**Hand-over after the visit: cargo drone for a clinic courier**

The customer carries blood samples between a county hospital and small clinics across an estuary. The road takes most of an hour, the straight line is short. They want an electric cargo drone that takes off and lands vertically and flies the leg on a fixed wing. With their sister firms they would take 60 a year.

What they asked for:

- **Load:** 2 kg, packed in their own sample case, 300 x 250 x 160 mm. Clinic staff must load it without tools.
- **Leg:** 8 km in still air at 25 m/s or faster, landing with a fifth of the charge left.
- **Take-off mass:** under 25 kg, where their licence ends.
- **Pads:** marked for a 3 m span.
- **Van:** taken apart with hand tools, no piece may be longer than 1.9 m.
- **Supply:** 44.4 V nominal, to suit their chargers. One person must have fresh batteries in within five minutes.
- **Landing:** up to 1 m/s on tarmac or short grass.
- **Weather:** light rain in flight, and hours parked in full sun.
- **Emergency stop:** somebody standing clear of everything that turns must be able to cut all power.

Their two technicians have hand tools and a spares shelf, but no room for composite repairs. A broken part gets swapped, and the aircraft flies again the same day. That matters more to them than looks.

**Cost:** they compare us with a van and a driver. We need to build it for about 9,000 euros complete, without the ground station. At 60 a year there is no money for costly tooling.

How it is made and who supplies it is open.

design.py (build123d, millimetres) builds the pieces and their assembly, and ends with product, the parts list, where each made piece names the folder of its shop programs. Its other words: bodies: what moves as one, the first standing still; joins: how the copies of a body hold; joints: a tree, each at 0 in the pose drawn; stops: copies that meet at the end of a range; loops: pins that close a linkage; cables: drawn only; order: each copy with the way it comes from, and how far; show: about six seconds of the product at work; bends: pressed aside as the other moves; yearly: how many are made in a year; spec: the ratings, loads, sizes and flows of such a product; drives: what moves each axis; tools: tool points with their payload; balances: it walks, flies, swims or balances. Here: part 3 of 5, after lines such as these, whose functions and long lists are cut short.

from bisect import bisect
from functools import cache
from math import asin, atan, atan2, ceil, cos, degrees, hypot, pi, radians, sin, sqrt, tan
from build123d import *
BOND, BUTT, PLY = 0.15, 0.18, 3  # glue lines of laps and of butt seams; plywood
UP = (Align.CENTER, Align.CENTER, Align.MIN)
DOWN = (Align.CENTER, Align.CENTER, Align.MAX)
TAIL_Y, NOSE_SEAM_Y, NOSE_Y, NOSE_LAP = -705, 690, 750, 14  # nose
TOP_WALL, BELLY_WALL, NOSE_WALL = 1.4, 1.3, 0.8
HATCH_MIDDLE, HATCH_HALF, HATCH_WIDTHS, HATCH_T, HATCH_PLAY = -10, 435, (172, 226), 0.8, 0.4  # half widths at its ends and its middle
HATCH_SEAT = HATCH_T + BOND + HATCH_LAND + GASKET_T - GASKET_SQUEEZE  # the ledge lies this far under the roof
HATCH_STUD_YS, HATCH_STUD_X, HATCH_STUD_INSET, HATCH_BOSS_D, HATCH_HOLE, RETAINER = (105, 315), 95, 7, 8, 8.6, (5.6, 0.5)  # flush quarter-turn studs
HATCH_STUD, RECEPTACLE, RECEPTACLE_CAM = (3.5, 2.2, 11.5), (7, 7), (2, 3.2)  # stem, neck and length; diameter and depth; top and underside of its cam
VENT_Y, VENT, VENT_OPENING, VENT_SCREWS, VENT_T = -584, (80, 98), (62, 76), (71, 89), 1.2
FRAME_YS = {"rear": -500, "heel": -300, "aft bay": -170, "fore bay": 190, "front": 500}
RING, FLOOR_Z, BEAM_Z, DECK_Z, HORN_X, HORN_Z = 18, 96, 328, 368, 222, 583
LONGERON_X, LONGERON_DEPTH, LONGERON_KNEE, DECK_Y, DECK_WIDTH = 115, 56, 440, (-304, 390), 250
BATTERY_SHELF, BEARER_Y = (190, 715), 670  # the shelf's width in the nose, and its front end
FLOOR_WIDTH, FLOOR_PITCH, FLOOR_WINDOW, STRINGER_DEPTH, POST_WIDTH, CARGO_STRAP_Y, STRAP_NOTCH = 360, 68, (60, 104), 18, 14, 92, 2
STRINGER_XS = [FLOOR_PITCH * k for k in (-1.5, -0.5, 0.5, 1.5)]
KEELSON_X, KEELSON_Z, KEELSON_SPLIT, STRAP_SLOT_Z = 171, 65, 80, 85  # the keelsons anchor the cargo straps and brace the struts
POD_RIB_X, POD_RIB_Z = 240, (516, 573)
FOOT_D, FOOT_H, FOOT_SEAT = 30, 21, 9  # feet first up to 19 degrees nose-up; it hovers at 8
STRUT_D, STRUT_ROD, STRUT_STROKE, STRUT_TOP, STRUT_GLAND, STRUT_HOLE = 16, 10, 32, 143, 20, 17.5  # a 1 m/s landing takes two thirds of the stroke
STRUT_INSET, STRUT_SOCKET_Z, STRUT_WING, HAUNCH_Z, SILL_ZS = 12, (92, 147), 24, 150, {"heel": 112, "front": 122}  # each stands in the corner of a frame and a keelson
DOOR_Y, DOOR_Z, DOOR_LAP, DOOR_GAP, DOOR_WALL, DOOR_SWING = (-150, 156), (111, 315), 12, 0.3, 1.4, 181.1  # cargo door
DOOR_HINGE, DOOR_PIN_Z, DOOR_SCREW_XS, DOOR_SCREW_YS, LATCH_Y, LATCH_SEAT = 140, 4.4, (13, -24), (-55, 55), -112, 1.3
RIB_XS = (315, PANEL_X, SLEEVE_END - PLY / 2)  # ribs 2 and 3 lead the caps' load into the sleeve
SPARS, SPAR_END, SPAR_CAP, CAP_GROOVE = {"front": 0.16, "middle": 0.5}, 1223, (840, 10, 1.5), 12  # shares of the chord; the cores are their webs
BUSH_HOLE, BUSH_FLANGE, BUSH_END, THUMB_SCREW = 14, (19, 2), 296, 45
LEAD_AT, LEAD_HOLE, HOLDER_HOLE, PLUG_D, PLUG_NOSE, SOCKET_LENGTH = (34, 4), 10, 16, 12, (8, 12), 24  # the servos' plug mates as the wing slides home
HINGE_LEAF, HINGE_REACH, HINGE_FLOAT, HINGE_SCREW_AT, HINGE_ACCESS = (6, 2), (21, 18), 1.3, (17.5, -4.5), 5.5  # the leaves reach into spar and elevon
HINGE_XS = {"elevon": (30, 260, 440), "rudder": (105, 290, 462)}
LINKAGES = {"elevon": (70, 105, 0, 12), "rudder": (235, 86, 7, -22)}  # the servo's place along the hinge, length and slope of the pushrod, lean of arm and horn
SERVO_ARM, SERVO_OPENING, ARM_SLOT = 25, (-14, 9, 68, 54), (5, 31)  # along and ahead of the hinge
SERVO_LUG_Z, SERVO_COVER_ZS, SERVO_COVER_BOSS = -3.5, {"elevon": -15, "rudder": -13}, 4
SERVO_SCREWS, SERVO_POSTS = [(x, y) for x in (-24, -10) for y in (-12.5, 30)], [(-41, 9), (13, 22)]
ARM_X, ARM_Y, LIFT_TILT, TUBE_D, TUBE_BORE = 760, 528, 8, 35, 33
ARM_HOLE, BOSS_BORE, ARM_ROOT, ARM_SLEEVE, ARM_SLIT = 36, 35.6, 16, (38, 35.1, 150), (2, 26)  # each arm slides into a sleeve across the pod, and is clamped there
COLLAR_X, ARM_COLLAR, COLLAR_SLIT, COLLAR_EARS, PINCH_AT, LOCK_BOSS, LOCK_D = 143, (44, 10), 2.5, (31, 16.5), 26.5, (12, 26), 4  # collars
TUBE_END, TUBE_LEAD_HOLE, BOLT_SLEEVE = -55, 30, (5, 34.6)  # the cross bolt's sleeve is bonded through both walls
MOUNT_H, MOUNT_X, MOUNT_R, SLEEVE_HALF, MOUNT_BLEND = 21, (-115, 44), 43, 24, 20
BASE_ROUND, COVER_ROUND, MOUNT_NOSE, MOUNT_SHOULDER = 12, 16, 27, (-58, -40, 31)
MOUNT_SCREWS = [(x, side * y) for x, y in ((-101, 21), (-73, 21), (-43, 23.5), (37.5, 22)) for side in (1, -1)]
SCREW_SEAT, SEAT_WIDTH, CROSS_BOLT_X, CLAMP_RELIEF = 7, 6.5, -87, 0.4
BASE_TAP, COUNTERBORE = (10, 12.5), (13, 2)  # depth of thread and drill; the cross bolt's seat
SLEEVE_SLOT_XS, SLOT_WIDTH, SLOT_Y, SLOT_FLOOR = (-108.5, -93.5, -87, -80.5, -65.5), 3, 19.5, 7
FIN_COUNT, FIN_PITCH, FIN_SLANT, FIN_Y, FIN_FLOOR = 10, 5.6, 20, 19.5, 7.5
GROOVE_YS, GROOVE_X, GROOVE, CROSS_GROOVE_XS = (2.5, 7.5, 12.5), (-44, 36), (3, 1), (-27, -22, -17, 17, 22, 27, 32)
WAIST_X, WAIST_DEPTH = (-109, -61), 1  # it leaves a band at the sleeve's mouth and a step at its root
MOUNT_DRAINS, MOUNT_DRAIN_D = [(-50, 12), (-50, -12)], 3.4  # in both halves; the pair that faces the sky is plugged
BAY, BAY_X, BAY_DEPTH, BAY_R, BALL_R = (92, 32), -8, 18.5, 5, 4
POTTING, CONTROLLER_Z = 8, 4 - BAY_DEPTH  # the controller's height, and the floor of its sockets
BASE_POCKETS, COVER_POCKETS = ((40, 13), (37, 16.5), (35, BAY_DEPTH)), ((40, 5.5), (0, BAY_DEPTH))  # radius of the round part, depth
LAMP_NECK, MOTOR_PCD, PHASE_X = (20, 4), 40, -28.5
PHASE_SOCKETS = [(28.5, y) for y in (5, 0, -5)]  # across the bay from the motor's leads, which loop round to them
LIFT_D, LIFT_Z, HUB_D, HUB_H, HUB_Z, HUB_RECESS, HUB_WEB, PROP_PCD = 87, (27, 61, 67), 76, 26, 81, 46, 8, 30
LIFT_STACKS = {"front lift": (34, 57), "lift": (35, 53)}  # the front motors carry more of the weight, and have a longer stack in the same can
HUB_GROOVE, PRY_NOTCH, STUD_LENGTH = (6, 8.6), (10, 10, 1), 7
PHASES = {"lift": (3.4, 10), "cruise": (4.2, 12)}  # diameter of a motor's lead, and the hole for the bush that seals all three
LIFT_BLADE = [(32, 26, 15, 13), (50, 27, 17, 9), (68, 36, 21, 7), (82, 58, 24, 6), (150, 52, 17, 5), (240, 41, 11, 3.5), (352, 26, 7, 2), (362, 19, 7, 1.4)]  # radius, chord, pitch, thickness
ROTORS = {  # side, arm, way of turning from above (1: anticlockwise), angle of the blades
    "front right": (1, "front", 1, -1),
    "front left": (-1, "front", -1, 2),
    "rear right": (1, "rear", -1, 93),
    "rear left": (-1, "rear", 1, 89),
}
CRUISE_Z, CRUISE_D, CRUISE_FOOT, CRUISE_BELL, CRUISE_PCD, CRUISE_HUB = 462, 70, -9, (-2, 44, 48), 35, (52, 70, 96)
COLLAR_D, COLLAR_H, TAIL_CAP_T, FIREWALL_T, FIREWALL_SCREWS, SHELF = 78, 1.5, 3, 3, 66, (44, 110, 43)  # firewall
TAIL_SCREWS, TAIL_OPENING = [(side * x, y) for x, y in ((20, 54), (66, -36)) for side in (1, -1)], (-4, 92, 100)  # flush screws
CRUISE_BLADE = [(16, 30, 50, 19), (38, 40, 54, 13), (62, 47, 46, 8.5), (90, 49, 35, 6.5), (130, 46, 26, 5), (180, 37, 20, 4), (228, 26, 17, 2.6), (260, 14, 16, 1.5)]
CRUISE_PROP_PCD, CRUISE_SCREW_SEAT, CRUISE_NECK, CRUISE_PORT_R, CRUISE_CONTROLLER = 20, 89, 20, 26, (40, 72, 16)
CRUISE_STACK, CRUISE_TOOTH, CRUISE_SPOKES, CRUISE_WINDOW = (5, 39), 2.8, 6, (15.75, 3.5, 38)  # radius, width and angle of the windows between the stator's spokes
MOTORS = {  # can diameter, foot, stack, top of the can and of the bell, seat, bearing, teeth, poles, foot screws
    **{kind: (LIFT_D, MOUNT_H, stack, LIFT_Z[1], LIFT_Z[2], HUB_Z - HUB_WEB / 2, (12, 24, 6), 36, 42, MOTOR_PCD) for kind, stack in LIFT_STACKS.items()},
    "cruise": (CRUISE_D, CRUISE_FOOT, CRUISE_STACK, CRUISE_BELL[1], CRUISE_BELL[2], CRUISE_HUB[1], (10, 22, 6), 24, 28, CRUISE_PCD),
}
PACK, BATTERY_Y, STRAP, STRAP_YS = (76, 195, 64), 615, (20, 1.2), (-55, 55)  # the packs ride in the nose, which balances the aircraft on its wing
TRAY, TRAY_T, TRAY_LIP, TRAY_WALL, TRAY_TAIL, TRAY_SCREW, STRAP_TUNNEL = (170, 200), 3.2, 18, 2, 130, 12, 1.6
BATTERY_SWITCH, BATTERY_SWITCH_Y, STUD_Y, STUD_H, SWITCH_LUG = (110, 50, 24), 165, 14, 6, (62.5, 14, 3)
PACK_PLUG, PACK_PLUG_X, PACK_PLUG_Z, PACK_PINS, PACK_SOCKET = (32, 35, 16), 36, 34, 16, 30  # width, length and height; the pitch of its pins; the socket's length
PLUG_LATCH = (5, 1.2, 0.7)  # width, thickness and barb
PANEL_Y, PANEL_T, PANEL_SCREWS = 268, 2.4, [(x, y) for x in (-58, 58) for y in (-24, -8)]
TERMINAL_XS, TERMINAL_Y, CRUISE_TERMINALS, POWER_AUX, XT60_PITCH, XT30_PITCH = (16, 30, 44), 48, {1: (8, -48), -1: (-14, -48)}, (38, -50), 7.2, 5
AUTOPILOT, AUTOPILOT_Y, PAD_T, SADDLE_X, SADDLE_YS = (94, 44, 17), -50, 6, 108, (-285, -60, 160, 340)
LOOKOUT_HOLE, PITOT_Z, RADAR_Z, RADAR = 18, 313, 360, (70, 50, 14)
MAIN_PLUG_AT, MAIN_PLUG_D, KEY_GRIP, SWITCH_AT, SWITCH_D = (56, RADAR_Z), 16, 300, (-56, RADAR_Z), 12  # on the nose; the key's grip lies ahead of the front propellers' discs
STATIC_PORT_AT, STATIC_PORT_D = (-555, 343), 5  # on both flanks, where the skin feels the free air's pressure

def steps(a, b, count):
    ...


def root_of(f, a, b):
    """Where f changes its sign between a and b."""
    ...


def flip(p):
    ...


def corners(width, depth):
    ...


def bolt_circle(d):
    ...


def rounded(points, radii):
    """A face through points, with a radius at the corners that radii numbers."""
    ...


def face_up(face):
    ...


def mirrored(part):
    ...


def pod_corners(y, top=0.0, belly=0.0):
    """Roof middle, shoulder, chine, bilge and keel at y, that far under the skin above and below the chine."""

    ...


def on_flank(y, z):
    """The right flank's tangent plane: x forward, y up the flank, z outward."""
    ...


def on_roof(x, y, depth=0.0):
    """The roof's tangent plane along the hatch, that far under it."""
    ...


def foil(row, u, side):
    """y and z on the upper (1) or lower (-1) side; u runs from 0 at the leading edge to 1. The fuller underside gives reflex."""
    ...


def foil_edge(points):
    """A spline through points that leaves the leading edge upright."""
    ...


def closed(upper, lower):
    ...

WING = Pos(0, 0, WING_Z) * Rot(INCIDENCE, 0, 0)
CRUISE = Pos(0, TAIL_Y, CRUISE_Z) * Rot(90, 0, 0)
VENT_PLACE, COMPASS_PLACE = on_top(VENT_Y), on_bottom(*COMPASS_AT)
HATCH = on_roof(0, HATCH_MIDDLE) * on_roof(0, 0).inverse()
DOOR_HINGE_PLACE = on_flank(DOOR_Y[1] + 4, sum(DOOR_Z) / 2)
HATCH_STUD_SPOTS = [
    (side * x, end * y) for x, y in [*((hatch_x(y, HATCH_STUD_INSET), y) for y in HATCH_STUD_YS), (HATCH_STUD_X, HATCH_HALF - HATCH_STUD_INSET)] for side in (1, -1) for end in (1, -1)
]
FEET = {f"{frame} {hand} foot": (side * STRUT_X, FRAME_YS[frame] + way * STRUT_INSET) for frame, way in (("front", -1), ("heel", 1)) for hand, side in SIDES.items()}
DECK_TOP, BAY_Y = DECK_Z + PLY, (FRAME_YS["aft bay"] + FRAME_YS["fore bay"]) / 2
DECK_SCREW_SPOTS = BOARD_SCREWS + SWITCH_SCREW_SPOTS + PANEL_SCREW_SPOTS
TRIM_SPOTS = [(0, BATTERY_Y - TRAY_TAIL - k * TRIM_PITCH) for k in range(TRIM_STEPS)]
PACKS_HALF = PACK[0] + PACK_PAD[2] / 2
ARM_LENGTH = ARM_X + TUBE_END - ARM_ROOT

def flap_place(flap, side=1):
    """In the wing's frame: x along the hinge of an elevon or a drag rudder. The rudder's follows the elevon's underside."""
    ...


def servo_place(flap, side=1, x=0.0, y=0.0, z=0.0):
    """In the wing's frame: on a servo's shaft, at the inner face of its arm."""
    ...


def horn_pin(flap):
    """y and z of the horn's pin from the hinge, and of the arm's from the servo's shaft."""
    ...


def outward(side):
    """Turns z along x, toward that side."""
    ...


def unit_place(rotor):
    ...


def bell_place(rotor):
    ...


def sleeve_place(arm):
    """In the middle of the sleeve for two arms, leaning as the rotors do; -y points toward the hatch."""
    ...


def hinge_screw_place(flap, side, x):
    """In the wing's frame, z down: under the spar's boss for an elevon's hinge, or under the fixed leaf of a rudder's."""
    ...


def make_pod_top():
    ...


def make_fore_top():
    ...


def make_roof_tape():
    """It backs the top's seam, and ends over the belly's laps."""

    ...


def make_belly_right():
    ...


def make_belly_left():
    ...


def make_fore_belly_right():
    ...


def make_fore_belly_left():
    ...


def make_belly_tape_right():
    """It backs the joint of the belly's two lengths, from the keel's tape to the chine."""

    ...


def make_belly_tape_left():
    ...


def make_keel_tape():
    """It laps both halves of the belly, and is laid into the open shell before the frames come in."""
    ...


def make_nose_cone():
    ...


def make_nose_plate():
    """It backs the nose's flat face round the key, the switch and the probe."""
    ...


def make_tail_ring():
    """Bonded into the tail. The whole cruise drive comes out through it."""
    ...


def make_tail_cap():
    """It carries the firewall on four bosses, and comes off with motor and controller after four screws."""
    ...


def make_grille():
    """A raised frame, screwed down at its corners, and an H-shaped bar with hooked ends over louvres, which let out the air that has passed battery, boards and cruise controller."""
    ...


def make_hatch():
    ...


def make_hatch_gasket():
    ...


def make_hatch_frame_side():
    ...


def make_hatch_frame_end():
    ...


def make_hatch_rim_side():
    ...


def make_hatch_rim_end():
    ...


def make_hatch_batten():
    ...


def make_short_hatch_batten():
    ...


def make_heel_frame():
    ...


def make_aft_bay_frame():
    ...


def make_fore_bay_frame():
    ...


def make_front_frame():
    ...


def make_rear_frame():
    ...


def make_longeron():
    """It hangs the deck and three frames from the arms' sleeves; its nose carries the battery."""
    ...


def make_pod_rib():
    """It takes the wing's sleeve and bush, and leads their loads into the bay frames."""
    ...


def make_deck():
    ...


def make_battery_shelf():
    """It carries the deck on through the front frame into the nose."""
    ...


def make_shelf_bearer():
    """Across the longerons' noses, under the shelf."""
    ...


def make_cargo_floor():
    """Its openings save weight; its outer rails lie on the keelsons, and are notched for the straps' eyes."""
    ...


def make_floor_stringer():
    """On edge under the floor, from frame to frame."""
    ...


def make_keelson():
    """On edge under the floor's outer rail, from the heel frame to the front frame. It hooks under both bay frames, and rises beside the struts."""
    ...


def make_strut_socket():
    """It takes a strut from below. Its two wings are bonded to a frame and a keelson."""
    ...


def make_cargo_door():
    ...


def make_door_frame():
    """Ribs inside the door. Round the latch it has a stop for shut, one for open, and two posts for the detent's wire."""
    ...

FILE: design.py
def mount_flank():
    """One long side of the mount from the sleeve's mouth to the lamp; its hollow corners are round."""
    start, end, half = MOUNT_SHOULDER
    with BuildSketch(mode=Mode.PRIVATE) as plan:
        Polygon((MOUNT_X[0], -10), (MOUNT_X[1], -10), (MOUNT_X[1], MOUNT_NOSE), (0, MOUNT_NOSE + 12), (end, half), (start, SLEEVE_HALF), (MOUNT_X[0], SLEEVE_HALF), align=None)
        Circle(MOUNT_R)
        fillet([v for v in plan.vertices() if v.Y > 0 and MOUNT_X[0] < v.X < MOUNT_X[1] - 1], MOUNT_BLEND)
    return Wire([e for e in plan.edges() if min(v.Y for v in e.vertices()) > SLEEVE_HALF - 1])


def mount_plan():
    flank = mount_flank()
    other = flank.mirror(Plane.XZ)
    return face_up(Face(Wire([*flank.edges(), *other.edges(), Edge.make_line(flank @ 0, other @ 0), Edge.make_line(flank @ 1, other @ 1)])))


def both_sides(spots):
    return [(x, side * y) for x, y in spots for side in (1, -1)]


def open_slot(x, y, slant=0.0):
    """The centre line of a slot that runs from y out through the mount's side."""
    return Vector(x, y), Vector(x + 30 * tan(radians(slant)), y + 30 * (1 if y > 0 else -1))


SLEEVE_SLOTS = [open_slot(x, y) for x, y in both_sides([(x, SLOT_Y) for x in SLEEVE_SLOT_XS])]
FIN_SLOTS = [open_slot(x, y, -FIN_SLANT) for x, y in both_sides([(FIN_PITCH * (k - (FIN_COUNT - 1) / 2) + 2, FIN_Y) for k in range(FIN_COUNT)])]
SEAT_SLOTS = [open_slot(x, y) for x, y in MOUNT_SCREWS]
BACK_GROOVES = [  # they leave a grid of pins on both sides of the antenna
    *((Vector(CROSS_GROOVE_XS[3] if y == GROOVE_YS[0] else GROOVE_X[0], side * y), Vector(GROOVE_X[1], side * y)) for y in GROOVE_YS for side in (1, -1)),
    *((Vector(x, -GROOVE_YS[-1]), Vector(x, GROOVE_YS[-1])) for x in CROSS_GROOVE_XS),
]


def slots(lines, width, floor):
    with BuildSketch(Plane.XY.offset(floor), mode=Mode.PRIVATE) as cut:
        for a, b in lines:
            SlotCenterPoint((a + b) / 2, b, width)
    return cut.sketch


def mount_bay(radius):
    """The room for the controller, widened by a round pocket that stops at the lamp's wall."""
    with BuildSketch(mode=Mode.PRIVATE) as bay:
        with Locations((BAY_X, 0)):
            RectangleRounded(*BAY, BAY_R)
        if radius:
            Circle(radius)
            with Locations((BAY_X, 0)):
                Rectangle(BAY[0], 2 * radius + 1, mode=Mode.INTERSECT)
    return bay.sketch


def mount_half(edge_round, pockets):
    """What base and cover share, from the parting at z = 0 up: rounded sides, tube seat, bay, lamp notch and ribs."""
    with BuildPart() as half:
        extrude(mount_plan(), MOUNT_H)
        fillet([e for e in half.faces().sort_by(Axis.Z)[-1].edges() if abs(e.center().Y) > 1], edge_round)
        with BuildPart(mode=Mode.SUBTRACT) as seat:
            with Locations(Pos(TUBE_END + BALL_R, 0, 0) * outward(1)):
                Cylinder(TUBE_D / 2, 100, align=DOWN)
            fillet(seat.faces().sort_by(Axis.X)[-1].edges(), BALL_R)
        for radius, depth in pockets:
            extrude(mount_bay(radius), depth, mode=Mode.SUBTRACT)
        with Locations((MOUNT_X[1], 0, 0)):
            Box(20, *LAMP_NECK, align=UP, mode=Mode.SUBTRACT)
        extrude(slots(SLEEVE_SLOTS, SLOT_WIDTH, SLOT_FLOOR), MOUNT_H, mode=Mode.SUBTRACT)
    return half.part


def make_mount_base():
    """Its face is closed under the motor's bearing, so that no water reaches it when the motor hangs."""
    with BuildPart() as base:
        add(mount_half(BASE_ROUND, BASE_POCKETS))
        with Locations(MOUNT_SCREWS):
            Cylinder(1.5, BASE_TAP[0], align=UP, mode=Mode.SUBTRACT)  # M3
            Cylinder(1.25, BASE_TAP[1], align=UP, mode=Mode.SUBTRACT)
        for spots, d in ((bolt_circle(MOTOR_PCD), 4.5), (MOUNT_DRAINS, MOUNT_DRAIN_D), ([(PHASE_X, 0)], PHASES["lift"][1]), ([(CROSS_BOLT_X, 0)], 3)):  # the last M3
            with Locations(spots):
                Cylinder(d / 2, MOUNT_H, align=UP, mode=Mode.SUBTRACT)
    return base.part


def make_mount_cover():
    """Finned: it is the controller's heat sink. Relieved along the sleeve, so that its screws squeeze the tube."""
    with BuildPart() as cover:
        add(mount_half(COVER_ROUND, COVER_POCKETS))
        for lines, width, floor in ((FIN_SLOTS, SLOT_WIDTH, FIN_FLOOR), (SEAT_SLOTS, SEAT_WIDTH, SCREW_SEAT), (BACK_GROOVES, GROOVE[0], MOUNT_H - GROOVE[1])):
            extrude(slots(lines, width, floor), MOUNT_H, mode=Mode.SUBTRACT)
        with Locations((TUBE_END, 0, 0)):
            Box(100, 100, CLAMP_RELIEF, align=(Align.MAX, Align.CENTER, Align.MIN), mode=Mode.SUBTRACT)
        with Locations((sum(WAIST_X) / 2, 0, MOUNT_H)):
            Box(WAIST_X[1] - WAIST_X[0], 100, WAIST_DEPTH, align=DOWN, mode=Mode.SUBTRACT)
        for spots, d in (([*MOUNT_SCREWS, (CROSS_BOLT_X, 0)], 3.4), (MOUNT_DRAINS, MOUNT_DRAIN_D), ([(0, 0)], 6)):  # the last M6 x 0.75, for the antenna
            with Locations(spots):
                Cylinder(d / 2, MOUNT_H, align=UP, mode=Mode.SUBTRACT)
        with Locations((CROSS_BOLT_X, 0, MOUNT_H)):
            Cylinder(COUNTERBORE[0] / 2, COUNTERBORE[1], align=DOWN, mode=Mode.SUBTRACT)
    return cover.part


def make_hub_cap():
    """It closes the propeller's hub over the screws; four tongues snap into a groove of the recess, and two notches take a fingernail."""
    r, (near, far) = HUB_RECESS / 2 - 0.2, HUB_GROOVE
    with BuildPart() as cap:
        with BuildSketch(Plane.XZ):
            Polygon((r - 1.1, 0), (r, 0), (r, 0.3 - near), (r + 0.7, -near - 0.7), (r + 0.7, -near - 0.9), (r - 0.2, 0.1 - far), (r - 1.1, 0.1 - far), align=None)
        revolve(axis=Axis.Z)
        with PolarLocations(r, 4, 45):
            Box(14, 26, 30, mode=Mode.SUBTRACT)
        Cylinder(HUB_D / 2 - 0.5, 2, align=UP)
        fillet(cap.faces().sort_by(Axis.Z)[-1].edges(), 0.6)
        with PolarLocations(HUB_D / 2, 2, 90):
            Box(*PRY_NOTCH, align=UP, mode=Mode.SUBTRACT)
    return cap.part


# ---- Bought: tubes, propellers, motors and servos
def tube(d, bore, length, holes=(), plug=0.0):
    """Along z from 0. holes: (z, angle about the tube, diameter, through both walls)."""
    with BuildPart() as piece:
        Cylinder(d / 2, length, align=UP)
        Cylinder(bore / 2, length - plug, align=UP, mode=Mode.SUBTRACT)
        for z, angle, size, through in holes:
            with Locations(Pos(0, 0, z) * Rot(0, 0, angle) * outward(1)):
                Cylinder(size / 2, 2 * d, align=Align.CENTER if through else UP, mode=Mode.SUBTRACT)
    return piece.part


def arm_tube():
    """One tube fits all four places: the hole for the lock screw is square to those for the cross bolt's sleeve."""
    return tube(TUBE_D, TUBE_BORE, ARM_LENGTH, [(ARM_X + CROSS_BOLT_X - ARM_ROOT, 0, BOLT_SLEEVE[0] + 0.1, True), (COLLAR_X - ARM_ROOT, -90, LOCK_D + 0.1, False)])


def make_arm_sleeve():
    """It carries the bending from arm to arm. Their cables enter between them."""
    d, bore, half = ARM_SLEEVE
    with BuildPart() as sleeve:
        add(tube(d, bore, 2 * half, [(half, -90, TUBE_LEAD_HOLE, False), *((half + side * COLLAR_X, -90, LOCK_D + 0.1, False) for side in (1, -1))]))
        with Locations((0, 0, 0), (0, 0, 2 * half)):
            Box(d, ARM_SLIT[0], 2 * ARM_SLIT[1], align=(Align.MAX, Align.CENTER, Align.CENTER), mode=Mode.SUBTRACT)
    return sleeve.part


def make_spar_cap():
    with BuildPart() as cap:
        Box(*SPAR_CAP, align=(Align.MIN, Align.CENTER, Align.MAX))
    return cap.part


def blade_section(radius, chord, pitch, thickness, hand, lead):
    """A blade along x; turning anticlockwise (hand 1), its leading edge lies toward +y, and higher."""
    row = (0, -chord, 0.7 * thickness, 0.3 * thickness)
    section = closed(*(foil_edge([Vector(0, *foil(row, u, side)) for u in steps(0, 1, 6)]) for side in (1, -1)))
    section = Pos(radius, 0, 0) * Rot(pitch, 0, 0) * Pos(0, lead, 0) * section
    return section if hand > 0 else section.mirror(Plane.XZ)


def lift_propeller(hand):
    with BuildPart(mode=Mode.PRIVATE) as blade:
        loft([blade_section(*row, hand, 13 + 3 * sin(pi * row[0] / LIFT_BLADE[-1][0]) - 4 * (row is LIFT_BLADE[-1])) for row in LIFT_BLADE], ruled=True)
    with BuildPart() as propeller:
        Cylinder(HUB_D / 2, HUB_H)
        chamfer(propeller.edges().filter_by(GeomType.CIRCLE), 0.5)
        with PolarLocations(0, 2):
            add(blade.part)
        for side in (1, -1):
            with Locations(Rot(90 - 90 * side, 0, 0) * Pos(0, 0, HUB_WEB / 2)):
                Cylinder(HUB_RECESS / 2, HUB_H, align=UP, mode=Mode.SUBTRACT)
            with Locations((0, 0, side * (HUB_H - sum(HUB_GROOVE)) / 2)):
                Cylinder(HUB_RECESS / 2 + 0.7, HUB_GROOVE[1] - HUB_GROOVE[0], mode=Mode.SUBTRACT)
        Cylinder(5.05, HUB_H, mode=Mode.SUBTRACT)
        with Locations(bolt_circle(PROP_PCD)):
            Cylinder(2.1, HUB_H, mode=Mode.SUBTRACT)
    return propeller.part


def make_cruise_propeller():
    """It pushes toward -z and turns anticlockwise from behind."""
    d, front, rear = CRUISE_HUB
    with BuildPart(mode=Mode.PRIVATE) as blade:
        loft([blade_section(*row, -1, 0.45 * row[1]) for row in CRUISE_BLADE])
    with BuildPart() as propeller:
        with Locations((0, 0, front)):
            Cylinder(d / 2, rear - front, align=UP)
        fillet(propeller.edges().filter_by(GeomType.CIRCLE), 3)
        with Locations([Pos(0, 0, (front + rear) / 2) * Rot(0, 0, angle) * Rot(180, 0, 0) for angle in (90, 270)]):
            add(blade.part)
        with Locations((0, 0, rear)):
            Cone(6.8, 4.8, 6, align=UP)
        Cylinder(4.05, 300, mode=Mode.SUBTRACT)
        with Locations(bolt_circle(CRUISE_PROP_PCD)):
            Cylinder(1.6, 300, mode=Mode.SUBTRACT)
            with Locations((0, 0, CRUISE_SCREW_SEAT)):
                Cylinder(3, 20, align=UP, mode=Mode.SUBTRACT)
    return propeller.part


def turned(*profile):
    with BuildPart() as piece:
        with BuildSketch(Plane.XZ):
            Polygon(*profile, align=None)
        revolve(axis=Axis.Z)
    return piece.part


def ring(bore, d, low, high):
    return turned((bore / 2, low), (d / 2, low), (d / 2, high), (bore / 2, high))


def rod(d, length, end=0.1):
    return turned((0, 0), (d / 2 - end, 0), (d / 2, end), (d / 2, length - end), (d / 2 - end, length), (0, length))


def bearing_zs(kind):
    _, foot, _, can, *_ = MOTORS[kind]
    return foot + 5, can - 8


def motor_base(kind):
    """The foot and the bearing tube."""
    d, foot, stack, can, _, _, (_, seat, width), _, _, pcd = MOTORS[kind]
    low, high = bearing_zs(kind)
    with BuildPart() as base:
        outside = [(d / 2 - 4, foot), (d / 2 - 1, foot + 3), (d / 2 - 1, foot + 5), (d / 2 - 4, foot + 5), (d / 2 - 6, foot + 3), (pcd / 2 + 4, foot + 3), (pcd / 2 + 4, foot + 8), (seat / 2 + 4, foot + 8),
                   (seat / 2 + 4, stack[0]), (seat / 2 + 2, stack[0]), (seat / 2 + 2, high + width)]
        inside = [(seat / 2, high + width), (seat / 2, high), (seat / 2 - 1.5, high), (seat / 2 - 1.5, low + width), (seat / 2, low + width), (seat / 2, foot)]
        add(turned(*outside, *inside))
        with Locations([(x, y, foot) for x, y in bolt_circle(pcd)]):
            Cylinder(2, 8, align=UP, mode=Mode.SUBTRACT)
        with Locations(Pos(0, 0, foot)), PolarLocations(pcd / 2 + 8.5, 4):
            Cylinder(4.9, 8, align=UP, mode=Mode.SUBTRACT)
    return base.part


def tooth_width(kind):
    d, *_, teeth, _, _ = MOTORS[kind]
    return 2.6 * (d / 2 - 15) / teeth if kind in LIFT_STACKS else CRUISE_TOOTH


def motor_stator(kind):
    """Laminated teeth on a spoked ring."""
    d, _, stack, _, _, _, (_, seat, _), teeth, *_ = MOTORS[kind]
    tip, yoke = d / 2 - 4, d / 2 - 15
    with BuildPart() as stator:
        with BuildSketch(Plane.XY.offset(stack[0])):
            Circle(yoke)
            with PolarLocations((yoke + tip) / 2 - 1, teeth):
                Rectangle(tip - yoke + 1, tooth_width(kind))
            with PolarLocations(tip - 0.7, teeth):
                Rectangle(1.2, 5.2 * tip / teeth)
            Circle(seat / 2 + 2, mode=Mode.SUBTRACT)
            if kind in LIFT_STACKS:
                with PolarLocations((yoke + seat / 2 + 1) / 2, 8):
                    Circle(5, mode=Mode.SUBTRACT)
            else:
                radius, width, angle = CRUISE_WINDOW
                with PolarLocations(0, CRUISE_SPOKES):
                    SlotArc(CenterArc((0, 0), radius, 0, angle, mode=Mode.PRIVATE), width, mode=Mode.SUBTRACT)
        extrude(amount=stack[1] - stack[0])
    return stator.part


def motor_winding(kind):
    """A coil on each tooth, joined by the ring of their end wires."""
    d, _, stack, _, _, _, _, teeth, *_ = MOTORS[kind]
    tip, yoke = d / 2 - 4, d / 2 - 15
    with BuildPart(mode=Mode.PRIVATE) as coil:
        with BuildSketch(Plane.YZ.offset(yoke + 0.3)):
            with Locations((0, sum(stack) / 2)):
                RectangleRounded(5.6 * yoke / teeth, stack[1] - stack[0] + 5, 2)
                Rectangle(tooth_width(kind), stack[1] - stack[0], mode=Mode.SUBTRACT)
        extrude(amount=tip - yoke - 1.8)
    with BuildPart() as winding:
        with PolarLocations(0, teeth):
            add(coil.part)
        add(ring(2 * yoke - 3, 2 * yoke + 3, stack[0] - 3.5, stack[0] - 1))
    return winding.part


def motor_bell(kind):
    """The can with its vent slots, and the propeller's seat."""
    d, foot, _, can, top, seat, (shaft, *_), *_ = MOTORS[kind]
    boss, pcd, screw = (HUB_RECESS / 2 - 1, PROP_PCD, 4) if kind in LIFT_STACKS else (14, CRUISE_PROP_PCD, 3)
    with BuildPart() as bell:
        neck = [(boss, top)] if kind in LIFT_STACKS else [(CRUISE_NECK / 2, top), (CRUISE_NECK / 2, seat - 13), (boss, seat - 11)]
        outside = [(d / 2 - 1, foot + 6), (d / 2, foot + 7), (d / 2, can - 5), (d / 2 - 0.6, can - 4.4), (d / 2, can - 3.8), (d / 2, can + 2), (d / 2 - 4, top), *neck, (boss, seat)]
        inside = [(shaft / 2, seat), (shaft / 2, can - 2), (shaft / 2 + 1.8, can - 2), (shaft / 2 + 1.8, top - 2), (d / 2 - 4.6, top - 2), (d / 2 - 1.5, can + 1), (d / 2 - 1.5, foot + 6)]
        add(turned(*outside, *inside))
        with Locations(Pos(0, 0, can + 0.5)), PolarLocations(d / 2 - 3, 12 if kind in LIFT_STACKS else 8, 15):
            Box(9, 15, 3.6 if kind in LIFT_STACKS else 6, mode=Mode.SUBTRACT)
        with Locations([(x, y, seat) for x, y in bolt_circle(pcd)]):
            Cylinder(screw / 2, 10, align=DOWN, mode=Mode.SUBTRACT)
    return bell.part


def motor_magnets(kind):
    """They lie on a thin steel ring, which shares their flux with the steel can."""
    d, _, stack, *_, poles, _ = MOTORS[kind]
    with BuildPart() as magnets:
        add(ring(d - 7.2, d - 3, *stack))
        with Locations(Pos(0, 0, sum(stack) / 2)), PolarLocations(d / 2 - 3.6, poles):
            Box(3.4, 1.2, 40, mode=Mode.SUBTRACT)
    return magnets.part


def motor_shaft(kind):
    """Its head bears on the lower bearing, the bell on the upper: it takes the thrust either way."""
    _, _, _, _, _, seat, (d, *_), *_ = MOTORS[kind]
    low = bearing_zs(kind)[0]
    pilot, end = (5, seat + HUB_WEB - 1) if kind in LIFT_STACKS else (4, CRUISE_HUB[2] + 27)
    return turned((0, low - 3), (d / 2 + 1.8, low - 3), (d / 2 + 1.8, low), (d / 2, low), (d / 2, seat), (pilot, seat), (pilot, end - 1), (pilot - 1, end), (0, end))


def motor_bearing(kind):
    """Ball bearing with two rubber seals."""
    bore, d, width = MOTORS[kind][6]
    a, b, c, e = bore / 2, bore / 2 + 1.8, d / 2 - 1.6, d / 2
    return turned((a, 0), (b, 0), (b, 0.5), (c, 0.5), (c, 0), (e, 0), (e, width), (c, width), (c, width - 0.5), (b, width - 0.5), (b, width), (a, width))


def make_lift_controller():
    """Potted, with its transistors on the cover's side, its capacitors on the motor's, the supply's sockets at the arm's end and the motor's at the other."""
    with BuildPart() as controller:
        with Locations((BAY_X + 6, 0, -BAY_DEPTH)):
            Box(76, 30, POTTING, align=UP)
        with Locations((-40, 0, CONTROLLER_Z)):
            Box(18, 27, POTTING, align=(Align.MIN, Align.CENTER, Align.MIN), mode=Mode.SUBTRACT)
        with Locations([Pos(14, y, 9 - BAY_DEPTH) * Rot(90, 0, 0) for y in (7, -7)]):
            Cylinder(5.5, 13)
        with Locations([(*spot, CONTROLLER_Z) for spot in PHASE_SOCKETS]):
            Cylinder(1.9, POTTING, align=UP, mode=Mode.SUBTRACT)
        Cylinder(6.5, 60, mode=Mode.SUBTRACT)
    return controller.part


def make_cruise_controller():
    """Sealed, under a finned sink with a fan."""
    width, length, height = CRUISE_CONTROLLER
    with BuildPart() as controller:
        Box(width, length, height, align=UP)
        with Locations((0, 0, height)), GridLocations(4.25, 0, 10, 1):
            Box(1.5, length, 10, align=UP)
        with BuildSketch(Plane.XY.offset(height + 10)):
            RectangleRounded(width, width, 3)
            Circle(width / 2 - 1.5, mode=Mode.SUBTRACT)
            Circle(10)
            with PolarLocations(14, 7):
                Rectangle(10, 3)
        extrude(amount=10)
    return controller.part


def make_lamp():
    """Its neck is shut in between base and cover."""
    with BuildPart() as lamp:
        with BuildSketch():
            Ellipse(19, 25)
            Rectangle(30, 60, align=(Align.MAX, Align.CENTER), mode=Mode.SUBTRACT)
        extrude(amount=14, both=True)
        fillet(lamp.edges().filter_by(GeomType.ELLIPSE), 3)
        with Locations([(x, side * 25 * sqrt(1 - (x / 19) ** 2), 0) for x in (3, 8) for side in (1, -1)]):  # flutes at its root
            Cylinder(1.5, 28, mode=Mode.SUBTRACT)
        wall = MOUNT_X[1] - BAY_X - BAY[0] / 2
        Box(wall + 0.1, LAMP_NECK[0] - 0.2, 2 * LAMP_NECK[1] - 0.1, align=(Align.MAX, Align.CENTER, Align.CENTER))
        with Locations((-wall - 0.1, 0, 0)):
            Box(1.5, LAMP_NECK[0] + 2, 14, align=(Align.MAX, Align.CENTER, Align.CENTER))
    return lamp.part


ANTENNA_STUD = [(0, -STUD_LENGTH), (3, -STUD_LENGTH), (3, 0)]


def make_satellite_antenna():
    return turned(*ANTENNA_STUD, (14.5, 0), (14.5, 16), (13.3, 16), (13.3, 17.5), (14.3, 17.5), (13.5, 75), (12, 77), (0, 77))


def make_radio_antenna():
    """Its whip is folded toward +y."""
    with BuildPart() as antenna:
        add(turned(*ANTENNA_STUD, (6.5, 0), (6.5, 18), (5, 19), (5, 47), (0, 47)))
        with Locations((0, 0, 47)):
            Sphere(6.2)
            with Locations(Rot(-90, 0, 0)):
                add(turned((0, 0), (5.8, 0), (5.8, 100), (4.5, 146), (3, 150), (0, 150)))
    return antenna.part


@cache
def make_servo_right():
    with BuildPart() as servo:
        with Locations((-17, 8.75, 0)):
            Box(30, 35.5, 10)
            with Locations((0, 0, SERVO_LUG_Z)):
                Box(22, 49.5, 1.5, align=DOWN)
        with Locations(Pos(-2, 0, 0) * outward(1)):
            Cylinder(4.5, 1.5, align=UP)
            Cylinder(2.5, 12, mode=Mode.SUBTRACT)
        with Locations(SERVO_SCREWS):
            Cylinder(1.2, 20, mode=Mode.SUBTRACT)
    return servo.part


def make_servo_left():
    return mirrored(make_servo_right())


def make_servo_arm():
    """The output shaft along z with its arm, tapped M2 at its end."""
    with BuildPart() as arm:
        with BuildSketch():
            Circle(4.5)
            Polygon((0, 4), (0, -4), (SERVO_ARM, -2.8), (SERVO_ARM, 2.8), align=None)
            with Locations((SERVO_ARM, 0)):
                Circle(2.8)
                Circle(1, mode=Mode.SUBTRACT)
        extrude(amount=3)
        Cylinder(2.47, 8, align=DOWN)
    return arm.part


def elevon_hinge(moving):
    """One leaf of a pinned hinge about x. The moving one has the fork and the pin, the fixed one the eye and a hole for its screw."""
    (width, thickness), way = HINGE_LEAF, -1 if moving else 1
    knuckles = [(s * (width / 4 + 0.525), width / 2 - 1.05) for s in (1, -1)] if moving else [(0, 2)]
    with BuildPart() as leaf:
        with Locations((0, way * (HINGE_REACH[moving] + 2.4) / 2, 0)):
            Box(width, HINGE_REACH[moving] - 2.4, thickness)
        for x, length in knuckles:
            with Locations(Pos(x, 0, 0) * outward(1)):
                Cylinder(2, length)
            with Locations((x, way * 2, 0)):
                Box(length, 2, thickness)
        with Locations(outward(1)):
            Cylinder(0.6 if moving else 0.62, width - 1, mode=Mode.ADD if moving else Mode.SUBTRACT)
        if not moving:
            with Locations((0, HINGE_SCREW_AT[0], 0)):
                Cylinder(1.2, thickness, mode=Mode.SUBTRACT)
    return leaf.part


def make_pushrod(flap):
    """Two ball sockets on a threaded rod; the bolts lie along z."""
    length = LINKAGES[flap][1]
    with BuildPart() as rod:
        with Locations(Pos(0, 0, 2) * Rot(90, 0, 0)):
            Cylinder(1.25, length, align=UP)
        for y, way in ((0, 1), (-length, -1)):
            with Locations((0, y, 2)):
                Cylinder(3.6, 2.6)
                with Locations(Rot(90 * way, 0, 0) * Pos(0, 0, 3)):
                    Cylinder(1.9, 15, align=UP)
                Sphere(2.43, mode=Mode.SUBTRACT)
    return rod.part


def make_link_ball():
    with BuildPart() as ball:
        with Locations((0, 0, 2)):
            Sphere(2.4)
            Cylinder(3, 4, mode=Mode.INTERSECT)
            Cylinder(1.7, 4)
            Cylinder(1.03, 4, mode=Mode.SUBTRACT)
    return ball.part


# ---- Bought: equipment
def module(size, socket=True):
    """A cased unit, with a row of sockets in its top."""
    with BuildPart() as case:
        Box(*size, align=UP)
        fillet(case.edges().filter_by(Axis.Z), 3)
        if socket:
            with Locations((0, 0, size[2])):
                Box(size[0] - 10, 5, 3, align=DOWN, mode=Mode.SUBTRACT)
    return case.part


def make_autopilot():
    with BuildPart() as autopilot:
        add(module(AUTOPILOT, False))
        with Locations((0, 0, AUTOPILOT[2])):
            add(module((38, 38, 22), False))
            with GridLocations(66, 10, 2, 4):
                Box(20, 4.5, 3, align=DOWN, mode=Mode.SUBTRACT)
    return autopilot.part


def make_battery():
    """Its balance socket lies in its rear end, over its leads."""
    with BuildPart() as pack:
        Box(*PACK, align=UP)
        fillet(pack.edges(), 4)
        with Locations((0, -PACK[1] / 2, PACK[2] - 12)):
            Box(21, 14, 6, mode=Mode.SUBTRACT)
    return pack.part


def pack_plug_nose(play=0.0):
    """Two corners are cut, so that it goes in one way only."""
    with BuildSketch(Plane.XZ, mode=Mode.PRIVATE) as nose:
        Rectangle(PACK_PLUG[0] - 3 + 2 * play, PACK_PLUG[2] - 3 + 2 * play)
        chamfer(nose.vertices().group_by(Axis.X)[0], 3)
    return nose.sketch


def make_battery_plug():
    """y forward from the socket's mouth. A thumb on its latch frees the barb from the socket's roof."""
    (_, length, height), (width, arm, barb) = PACK_PLUG, PLUG_LATCH
    with BuildPart() as plug:
        Box(*PACK_PLUG, align=(Align.CENTER, Align.MIN, Align.CENTER))
        fillet(plug.edges().filter_by(Axis.Y), 2)
        extrude(pack_plug_nose(), 14)
        with Locations([Pos(s * PACK_PINS / 2, 0, 0) * Rot(90, 0, 0) for s in (1, -1)]):
            Cylinder(4, 14, align=UP, mode=Mode.SUBTRACT)
        top, root = height / 2 - 1.5, length / 2
        with Locations((0, root, top - arm - 2)):
            Box(width + 1, length, height, align=(Align.CENTER, Align.MAX, Align.MIN), mode=Mode.SUBTRACT)
        with BuildSketch(Plane.YZ):
            Polygon((root + 1, top - arm), (root + 1, top), (5, top), (5, top + 3), (1, top + 3), (1, top), (-10, top), (-10, top + barb), (-11, top + barb), (-14, top - 0.3), (-14, top - arm), align=None)
        extrude(amount=width / 2, both=True)
    return plug.part


def make_battery_socket():
    """y forward from its mouth; its flange lies on the panel."""
    width, _, height = PACK_PLUG
    with BuildPart() as socket:
        Box(width, PACK_SOCKET, height, align=(Align.CENTER, Align.MAX, Align.CENTER))
        Box(width + 8, 3, height + 4, align=(Align.CENTER, Align.MAX, Align.CENTER))
        extrude(pack_plug_nose(0.1), 14.5, mode=Mode.SUBTRACT)
        with Locations((0, -9.9, 0)):  # the latch's window
            Box(PLUG_LATCH[0] + 0.6, 4.6, height, align=(Align.CENTER, Align.MAX, Align.MIN), mode=Mode.SUBTRACT)
        with Locations([Pos(s * PACK_PINS / 2, -2, 0) * Rot(90, 0, 0) for s in (1, -1)]):
            Cylinder(4, 13, align=UP)
    return socket.part


def make_strap():
    """Round both packs and the tray."""
    width, t = STRAP
    height = PACK[2] + TRAY_T - STRAP_TUNNEL
    with BuildPart() as strap:
        with BuildSketch(Plane.XZ):
            for grow, mode in ((t, Mode.ADD), (0, Mode.SUBTRACT)):
                half = [(PACKS_HALF + grow, -grow), (PACKS_HALF + grow, height + grow)]
                add(face_up(rounded(half + [(-x, z) for x, z in half[::-1]], {0: 1 + grow, 1: 4 + grow, 2: 4 + grow, 3: 1 + grow})), mode=mode)
        extrude(amount=width / 2, both=True)
        with Locations((25, 0, height + t)):
            Box(24, width + 5, 4, align=UP)
    return strap.part


def make_cargo_strap():
    """Drawn in. Each eye goes round an outer rail of the floor, and through the keelson under it."""
    (width, t), inner, outer = STRAP, 2 * FLOOR_PITCH + FLOOR_WINDOW[0] / 2, FLOOR_WIDTH / 2 - STRAP_NOTCH
    slot = STRAP_SLOT_Z - FLOOR_Z
    with BuildSketch(mode=Mode.PRIVATE) as eye:
        Polygon((inner, PLY), (inner, 0), (KEELSON_X - PLY / 2, slot), (KEELSON_X + PLY / 2, slot), (outer, 0), (outer, PLY), align=None)
        within = eye.face()
        offset(amount=t)
        add(within, mode=Mode.SUBTRACT)
        mirror(about=Plane.YZ)
    with BuildPart() as strap:
        with BuildSketch(Plane.XZ):
            add(eye.sketch)
            with Locations((0, PLY + t / 2)):
                Rectangle(2 * inner, t)
        extrude(amount=width / 2, both=True)
        with Locations((120, 0, PLY + t)):
            Box(24, width + 5, 4, align=UP)
    return strap.part


def make_battery_switch():
    """Two studs take the leads from the packs' sockets, six the leads to the power board."""
    screw_x, lug, thickness = SWITCH_LUG
    with BuildPart() as switch:
        add(module(BATTERY_SWITCH, False))
        Box(2 * screw_x + lug - 1, lug, thickness, align=UP)
        with GridLocations(2 * screw_x, 0, 2, 1):
            Cylinder(1.7, 20, mode=Mode.SUBTRACT)
        with Locations((0, 0, BATTERY_SWITCH[2])):
            Box(20, 5, 3, align=DOWN, mode=Mode.SUBTRACT)
            with Locations([(side * x, y) for x, y in ((TERMINAL_XS[-1], STUD_Y), *((x, -STUD_Y) for x in TERMINAL_XS)) for side in (1, -1)]):
                Cylinder(5, STUD_H, align=UP)
    return switch.part


def make_lookout():
    with BuildPart() as sensor:
        add(module((32, 30, 20)))
        Cylinder(LOOKOUT_HOLE / 2 - 0.5, 3, align=DOWN)
    return sensor.part


def make_main_plug():
    """Pulling its loop key opens the battery switch, which cuts all power. The stiff handle keeps the hand out from between the front propellers."""
    r, grip, end = MAIN_PLUG_D / 2 - 0.1, KEY_GRIP, KEY_GRIP + 30
    return turned((0, -20), (r, -20), (r, BOND), (12, BOND), (12, 2.5), (7, 2.5), (7, 12), (4, 12), (4, grip), (10, grip), (12, grip + 2), (12, end - 2), (10, end), (0, end))


def make_safety_switch():
    return turned((0, -16), (SWITCH_D / 2 - 0.05, -16), (SWITCH_D / 2 - 0.05, BOND), (8.5, BOND), (8.5, 2), (4.5, 2), (4.5, 4.5), (0, 4.5))


def make_pitot():
    return turned((0.6, -16), (3.95, -16), (3.95, BOND), (10, BOND), (10, 2), (4, 8), (2, 10), (2, 62), (1, 66), (0.6, 66))

def make_static_port():
    """Bonded from inside, flush with the skin."""
    r, under = STATIC_PORT_D / 2 - 0.05, -BELLY_WALL - BOND
    return turned((0.5, 0), (r, 0), (r, under), (7, under), (7, under - 1), (1.8, under - 1), (1.8, -14), (0.5, -14))


def make_wing_socket():
    """z outward from its mouth, which has a lead-in."""
    r, depth = PLUG_NOSE[0] / 2 + 0.15, PLUG_NOSE[1] + 0.5
    return turned((0, -SOCKET_LENGTH), (PLUG_D / 2, -SOCKET_LENGTH), (PLUG_D / 2, 0), (r + 1, 0), (r, -1.5), (r, -depth), (0, -depth))


def make_wing_plug():
    """z outward from the socket's mouth; its flange lies on the first rib."""
    (d, depth), rib = PLUG_NOSE, RIB_XS[0] - PLY / 2 - BUSH_END
    return turned((0, -depth), (d / 2 - 1, -depth), (d / 2, 1.5 - depth), (d / 2, 1), (PLUG_D / 2, 1), (PLUG_D / 2, rib - 2), (8, rib - 2), (8, rib), (PLUG_D / 2, rib), (PLUG_D / 2, rib + 6), (0, rib + 6))


def hinge_leaf(moving):
    """A leaf of the door's hinge; the fixed one has the pin."""
    knuckles = [(k - 2) * DOOR_HINGE / 5 for k in range(5) if k % 2 == moving]
    low, way, reach = (DOOR_GAP + DOOR_WALL, -1, 30) if moving else (0, 1, 20)
    with BuildPart() as leaf:
        with Locations((way * (reach + 3.2) / 2, 0, low)):
            Box(reach - 3.2, DOOR_HINGE, 1.2, align=UP)
        for y in knuckles:
            with Locations(Pos(0, y, DOOR_PIN_Z) * Rot(90, 0, 0)):
                Cylinder(2.7, DOOR_HINGE / 5 - 0.1)
            with Locations((way * 2, y, low)):
                Box(3, DOOR_HINGE / 5 - 0.1, DOOR_PIN_Z - low - 1.5, align=UP)
        with Locations(Pos(0, 0, DOOR_PIN_Z) * Rot(90, 0, 0)):
            Cylinder(1.04 if moving else 1, DOOR_HINGE - 1, mode=Mode.SUBTRACT if moving else Mode.ADD)
        with Locations([(DOOR_SCREW_XS[moving], y) for y in DOOR_SCREW_YS]):
            Cylinder(1.7, 20, mode=Mode.SUBTRACT)
    return leaf.part


def make_foot():
    return turned((5, 0), (FOOT_D / 2 - 3, 0), (FOOT_D / 2 - 1.5, 1.5), (FOOT_D / 2, FOOT_H), (2.2, FOOT_H), (2.2, FOOT_SEAT), (5, FOOT_SEAT))


def make_strut_barrel():
    """Spring and oil lie inside it; it is tapped M4 at the top."""
    low, bore = FOOT_H + STRUT_STROKE, STRUT_D / 2 - 1.5
    inside = [(2, STRUT_TOP), (2, STRUT_TOP - 11), (0, STRUT_TOP - 11), (0, STRUT_TOP - 13), (bore, STRUT_TOP - 13), (bore, low + STRUT_GLAND), (STRUT_ROD / 2 + 0.03, low + STRUT_GLAND), (STRUT_ROD / 2 + 0.03, low)]
    return turned((STRUT_D / 2, low), (STRUT_D / 2, STRUT_TOP - 0.6), (STRUT_D / 2 - 0.6, STRUT_TOP), *inside)


def make_strut_piston():
    """Drawn out, with its head on the barrel's gland; it is tapped M4 for the foot."""
    head, r = FOOT_H + STRUT_STROKE + STRUT_GLAND, STRUT_D / 2 - 1.53
    return turned((2, FOOT_H), (STRUT_ROD / 2, FOOT_H), (STRUT_ROD / 2, head), (r, head), (r, head + 12), (0, head + 12), (0, FOOT_H + 16), (2, FOOT_H + 16))


def make_hatch_stud():
    """Shut: the bar at its tip lies across the slot of the receptacle's cam."""
    (d, neck, length), (above, under) = HATCH_STUD, (-HATCH_SEAT - depth for depth in RECEPTACLE_CAM)
    with BuildPart() as stud:
        add(turned((0, -length), (d / 2 - 0.4, -length), (d / 2, 0.4 - length), (d / 2, under), (neck / 2, under), (neck / 2, above + 0.3), (d / 2, above + 0.3), (d / 2, d / 2 - 3.4), (3.4, 0), (0, 0)))
        with Locations([(0, s * (neck + d) / 2, under) for s in (1, -1)]):
            Box(2 * d, d, length, align=DOWN, mode=Mode.SUBTRACT)
        Box(8, 0.9, 1.8, mode=Mode.SUBTRACT)
    return stud.part


def make_hatch_receptacle():
    """Its sprung cam draws the stud down."""
    (d, neck, _), (above, under) = HATCH_STUD, RECEPTACLE_CAM
    with BuildPart() as receptacle:
        add(ring(d + 0.3, RECEPTACLE[0], -RECEPTACLE[1], 0))
        with Locations([(s * (neck / 2 + 0.6), 0, -above) for s in (1, -1)]):
            Box(1, d + 0.3, under - above, align=DOWN)
    return receptacle.part


# ---- Standard parts
HEADS = {"cap": {2: (3.8, 2), 3: (5.5, 3), 4: (7, 4), 5: (8.5, 5)}, "button": {3: (5.7, 1.65)}, "tapping": {2.2: (4.2, 1.8), 2.9: (5.5, 2.4)}}


@cache
def screw(kind, d, length):
    head, height = HEADS[kind][d]
    crown = [(head / 2, 0.9 * height), (0.45 * head, height)] if kind == "cap" else [(head / 2, 0.2 * height), (0.42 * head, 0.6 * height), (0.28 * head, height)]
    with BuildPart() as piece:
        add(turned((0, -length), (0.38 * d, -length), (d / 2, 0.12 * d - length), (d / 2, 0), (head / 2, 0), *crown, (0, height)))
        with BuildSketch(Plane.XY.offset(height)):
            RegularPolygon(0.24 * head, 6)
        extrude(amount=-0.55 * height, mode=Mode.SUBTRACT)
    return piece.part


@cache
def flush_screw(length):
    """ISO 10642 M3."""
    with BuildPart() as piece:
        add(turned((0, -length), (1.2, -length), (1.5, 0.3 - length), (1.5, -1.86), (3.36, 0), (0, 0)))
        with BuildSketch():
            RegularPolygon(1, 6, major_radius=False)
        extrude(amount=-1.1, mode=Mode.SUBTRACT)
    return piece.part


@cache
def nut(d, flats, height):
    with BuildPart() as piece:
        with BuildSketch():
            RegularPolygon(flats / 2, 6, major_radius=False)
            Circle(d / 2, mode=Mode.SUBTRACT)
        extrude(amount=height)
    return piece.part


def phase_spots(kind):
    """Where a motor's three leads lie, in a triangle."""
    r = 0.62 * PHASES[kind][0]
    return [(r * sin(a), r * cos(a)) for a in steps(0, 4 * pi / 3, 2)]


def cable_bush(kind, length):
    """Rubber, 0.4 larger than its hole; it grips each lead."""
    lead, d = PHASES[kind]
    with BuildPart() as bush:
        add(turned((0, -1), (d / 2 + 1.5, -1), (d / 2 + 1.5, 0), (d / 2 + 0.2, 0), (d / 2 + 0.2, length), (0, length)))
        with Locations(phase_spots(kind)):
            Cylinder(lead / 2, 20, mode=Mode.SUBTRACT)
    return bush.part


def make_drain_plug():
    """Rubber, 0.2 larger than its hole; its head lies inside."""
    return turned((0, -1), (2.5, -1), (2.5, 0), (MOUNT_DRAIN_D / 2 + 0.1, 0), (MOUNT_DRAIN_D / 2 + 0.1, 2.2), (0, 2.2))


def make_lock_screw():
    """M5, with a dog point that ends just inside the arm's wall."""
    thread = LOCK_BOSS[1] - ARM_SLEEVE[0] / 2 - 0.3
    with BuildPart() as piece:
        add(screw("cap", 5, thread))
        Cylinder(LOCK_D / 2, LOCK_BOSS[1] - TUBE_BORE / 2 + 0.5, align=DOWN)
    return piece.part


def make_tube_grommet():
    """It lines the hole of an arm sleeve, with a lip on the outside; the sleeve runs along x and the hole along z."""
    outer, bore, _ = ARM_SLEEVE
    with BuildPart() as grommet:
        for d, wall in ((TUBE_LEAD_HOLE + 0.4, (bore - 1, outer + 1)), (TUBE_LEAD_HOLE + 3, (outer, outer + 2))):
            with BuildPart():
                Cylinder(d / 2, outer, align=UP)
                with Locations(outward(1)):
                    Cylinder(wall[1] / 2, 50, mode=Mode.INTERSECT)
                    Cylinder(wall[0] / 2, 50, mode=Mode.SUBTRACT)
        Cylinder(TUBE_LEAD_HOLE / 2 - 1, outer, align=UP, mode=Mode.SUBTRACT)
    return grommet.part


def make_anchor_nut(d):
    return turned((d / 2, 0), (7, 0), (7, -0.8), (d, -0.8), (d, -4.5), (d / 2, -4.5))


def make_thumb_screw(d, length):
    with BuildPart() as piece:
        add(turned((0, -length), (d / 2, -length), (d / 2, 0), (d, 0), (d, 10), (2 * d, 10), (2 * d, 15), (0, 15)))
        with Locations(Pos(0, 0, 12.5)), PolarLocations(2 * d + 0.5, 12):
            Cylinder(d / 4, 6, mode=Mode.SUBTRACT)
    return piece.part


# ---- Assembly
FLIP = Rot(180, 0, 0)
HATCH_HALVES = [HATCH, HATCH * Rot(0, 0, 180)]
BATTEN_PLACES = [half * on_roof(0, y, HATCH_T + BOND) for y in HATCH_STUD_YS for half in HATCH_HALVES]
HATCH_STUDS = [HATCH * on_roof(*spot) for spot in HATCH_STUD_SPOTS]
VENT_SCREW_PLACES = [VENT_PLACE * Pos(spot) for spot in corners(*VENT_SCREWS)]
DECK_NUTS = [Pos(*spot, DECK_Z) for spot in DECK_SCREW_SPOTS]
TRAY_PLACE = Pos(0, BATTERY_Y, DECK_TOP)
PACK_MOUTHS = [Pos(side * PACK_PLUG_X, PANEL_Y + 3, DECK_TOP + PACK_PLUG_Z) for side in (1, -1)]
SERVOS = [(flap, side) for flap in LINKAGES for side in (1, -1)]
FIREWALL = CRUISE * Pos(0, 0, CRUISE_FOOT)
SHELF_PLACE = FIREWALL * Pos(0, -SHELF[2] - FIREWALL_T, -SHELF[1] + CRUISE_CONTROLLER[1] / 2) * Rot(-90, 0, 0)
RADAR_PLACE = Pos(0, NOSE_Y - NOSE_WALL, RADAR_Z) * Rot(90, 0, 0)
HINGE_SCREWS = [DOOR_HINGE_PLACE * Pos(x, y) for x in DOOR_SCREW_XS for y in DOOR_SCREW_YS]


def across(y):
    """For a plywood piece that stands across the pod."""
    return Pos(0, y + PLY / 2, 0) * Plane.XZ.location


def lengthwise(x):
    return Pos(x - PLY / 2, 0, 0) * Plane.YZ.location


def spanwise(side, x, at):
    """In the wing, z outward."""
    return WING * Pos(side * x, *at) * outward(side)


def hinge_places(flap):
    return [WING * flap_place(flap, side) * Pos(side * x, 0, 0) for side in (1, -1) for x in HINGE_XS[flap]]


def hinge_screw_places(flap):
    return [WING * hinge_screw_place(flap, side, x) for side in (1, -1) for x in HINGE_XS[flap]]


def static_port_place(side):
    port = Plane(on_flank(*STATIC_PORT_AT))
    return (port if side > 0 else Plane(flip(port.origin), z_dir=flip(port.z_dir))).location


def in_servo(flap, side, x=0.0, y=0.0, z=0.0):
    return WING * servo_place(flap, side, x, y, z)


def servo_arm_place(flap, side):
    return in_servo(flap, side) * Rot(LINKAGES[flap][3], 0, 0) * outward(side) * Rot(0, 0, 90 - 90 * side)


def on_link(flap, side, x, at_horn=False):
    """On the pin of a servo's arm or of its horn, z outward and y along the pushrod."""
    _, length, slope, _ = LINKAGES[flap]
    return in_servo(flap, side, x, *horn_pin(flap)) * Rot(slope, 0, 0) * Pos(0, -length * at_horn, 0) * outward(side)


def strut_socket_place(x, y):
    """Its wings face outward and toward the frame."""
    return Pos(x, y) * Rot(0, 0, degrees(atan2(y / abs(y), x / abs(x))) - 45)


def vent_nut_place(place):
    """Under the roof, below a screw of the grille."""
    return place * Pos(0, 0, root_of(lambda z: (p := (place * Pos(0, 0, z)).position).Z - pod_corners(p.Y, TOP_WALL)[0].Z, -5, 5) - 0.05) * FLIP


def arm_place(rotor):
    side, arm, *_ = ROTORS[rotor]
    return sleeve_place(arm) * Pos(side * ARM_ROOT, 0, 0) * outward(side)


def drain_plug_places(rotor):
    """In the half that lies on top."""
    return [unit_place(rotor) * Rot(180 * (ROTORS[rotor][1] == "rear"), 0, 0) * Pos(*spot, BAY_DEPTH) for spot in MOUNT_DRAINS]


def antenna_place(rotor):
    return unit_place(rotor) * FLIP * Pos(0, 0, MOUNT_H) * Rot(0, 0, 90 - 90 * ROTORS[rotor][0])


def copies(piece, *places):
    return [place * piece for place in places]


def on_units(piece, *places, rotors=ROTORS):
    return copies(piece, *(unit_place(rotor) * place for rotor in rotors for place in places or [Pos()]))


def on_bells(piece, *places, rotors=ROTORS):
    return copies(piece, *(bell_place(rotor) * place for rotor in rotors for place in places or [Pos()]))


def on_wings(piece, place):
    return copies(piece, place(1), place(-1))


def rotors_with(column, value):
    return [rotor for rotor, row in ROTORS.items() if row[column] == value]


FRONT_PAIR, REAR_PAIR = rotors_with(1, "front"), rotors_with(1, "rear")

if __name__ == "__main__":
    assembly = Compound(children=[
        Pos() * make_pod_top(),  # Pod top-1
        Pos() * make_fore_top(),  # Fore top-1
        Pos() * make_roof_tape(),  # Roof tape-1
        Pos() * make_belly_right(),  # Belly right-1
        Pos() * make_belly_left(),  # Belly left-1
        Pos() * make_fore_belly_right(),  # Fore belly right-1
        Pos() * make_fore_belly_left(),  # Fore belly left-1
        Pos() * make_belly_tape_right(),  # Belly tape right-1
        Pos() * make_belly_tape_left(),  # Belly tape left-1
        Pos() * make_keel_tape(),  # Keel tape-1
        Pos() * make_nose_cone(),  # Nose cone-1
        Pos(0, NOSE_Y - NOSE_WALL, 0) * Plane.XZ.location * make_nose_plate(),  # Nose plate-1
        CRUISE * make_tail_ring(),  # Tail ring-1
        *copies(ring(3, 4, -5, 0), *(CRUISE * Pos(spot) for spot in TAIL_SCREWS)),  # Tail insert
        *copies(flush_screw(10), *(CRUISE * Pos(*spot, TAIL_CAP_T) for spot in TAIL_SCREWS)),  # Tail screw
        CRUISE * make_tail_cap(),  # Tail cap-1
        VENT_PLACE * Pos(0, 0, BOND / 2) * make_grille(),  # Grille-1
        *copies(screw("button", 3, 8), *(place * Pos(0, 0, BOND / 2 + VENT_T) for place in VENT_SCREW_PLACES)),  # Grille screw
        *copies(nut(3, 5.5, 4), *map(vent_nut_place, VENT_SCREW_PLACES)),  # Grille nut
        HATCH * make_hatch(),  # Hatch-1
        *copies(make_hatch_frame_side(), *HATCH_HALVES),  # Hatch frame side
        *copies(make_hatch_frame_end(), *HATCH_HALVES),  # Hatch frame end
        *copies(make_hatch_batten(), *(place * across(0) for place in BATTEN_PLACES[:2])),  # Hatch batten
        *copies(make_short_hatch_batten(), *(place * across(0) for place in BATTEN_PLACES[2:])),  # Short hatch batten
        HATCH * make_hatch_gasket(),  # Hatch gasket-1
        *copies(make_hatch_rim_side(), *HATCH_HALVES),  # Hatch rim side
        *copies(make_hatch_rim_end(), *HATCH_HALVES),  # Hatch rim end
        *copies(make_hatch_receptacle(), *(place * Pos(0, 0, -HATCH_SEAT) for place in HATCH_STUDS)),  # Hatch receptacle
        *copies(make_hatch_stud(), *HATCH_STUDS),  # Hatch stud
        *copies(ring(HATCH_STUD[0], RETAINER[0], 0, RETAINER[1]), *(place * Pos(0, 0, RETAINER[1] - HATCH_SEAT) for place in HATCH_STUDS)),  # Stud retainer
        *copies(make_anchor_nut(3), *DECK_NUTS),  # Anchor nut
        *copies(make_anchor_nut(4), *(Pos(*spot, DECK_Z) for spot in TRIM_SPOTS)),  # Trim nut
        across(FRAME_YS["rear"]) * make_rear_frame(),  # Rear frame-1
        across(FRAME_YS["heel"]) * make_heel_frame(),  # Heel frame-1
        across(FRAME_YS["aft bay"]) * make_aft_bay_frame(),  # Aft bay frame-1
        across(FRAME_YS["fore bay"]) * make_fore_bay_frame(),  # Fore bay frame-1
        across(FRAME_YS["front"]) * make_front_frame(),  # Front frame-1
        *copies(make_longeron(), lengthwise(LONGERON_X), lengthwise(-LONGERON_X)),  # Longeron
        *copies(make_pod_rib(), lengthwise(POD_RIB_X), lengthwise(-POD_RIB_X)),  # Pod rib
        Pos(0, 0, DECK_Z) * make_deck(),  # Deck-1
        Pos(0, 0, DECK_Z) * make_battery_shelf(),  # Battery shelf-1
        across(BEARER_Y) * make_shelf_bearer(),  # Shelf bearer-1
        *copies(make_keelson(), lengthwise(KEELSON_X), lengthwise(-KEELSON_X)),  # Keelson
        Pos(0, BAY_Y, FLOOR_Z) * make_cargo_floor(),  # Cargo floor-1
        *copies(make_floor_stringer(), *(Pos(0, BAY_Y, FLOOR_Z) * lengthwise(x) for x in STRINGER_XS)),  # Floor stringer
        *copies(make_cargo_strap(), *(Pos(0, BAY_Y + s * CARGO_STRAP_Y, FLOOR_Z) for s in (1, -1))),  # Cargo strap
        *copies(make_strut_socket(), *(strut_socket_place(*spot) for spot in FEET.values())),  # Strut socket
        *copies(make_strut_barrel(), *map(Pos, FEET.values())),  # Strut barrel
        *copies(make_strut_piston(), *map(Pos, FEET.values())),  # Strut piston
        *copies(screw("cap", 4, 12), *(Pos(*spot, STRUT_SOCKET_Z[1]) for spot in FEET.values())),  # Strut screw
        *copies(make_foot(), *map(Pos, FEET.values())),  # Foot
        *copies(screw("cap", 4, 25), *(Pos(*spot, FOOT_SEAT) * FLIP for spot in FEET.values())),  # Foot screw
        Pos() * make_cargo_door(),  # Cargo door-1
        Pos() * make_door_frame(),  # Door frame-1
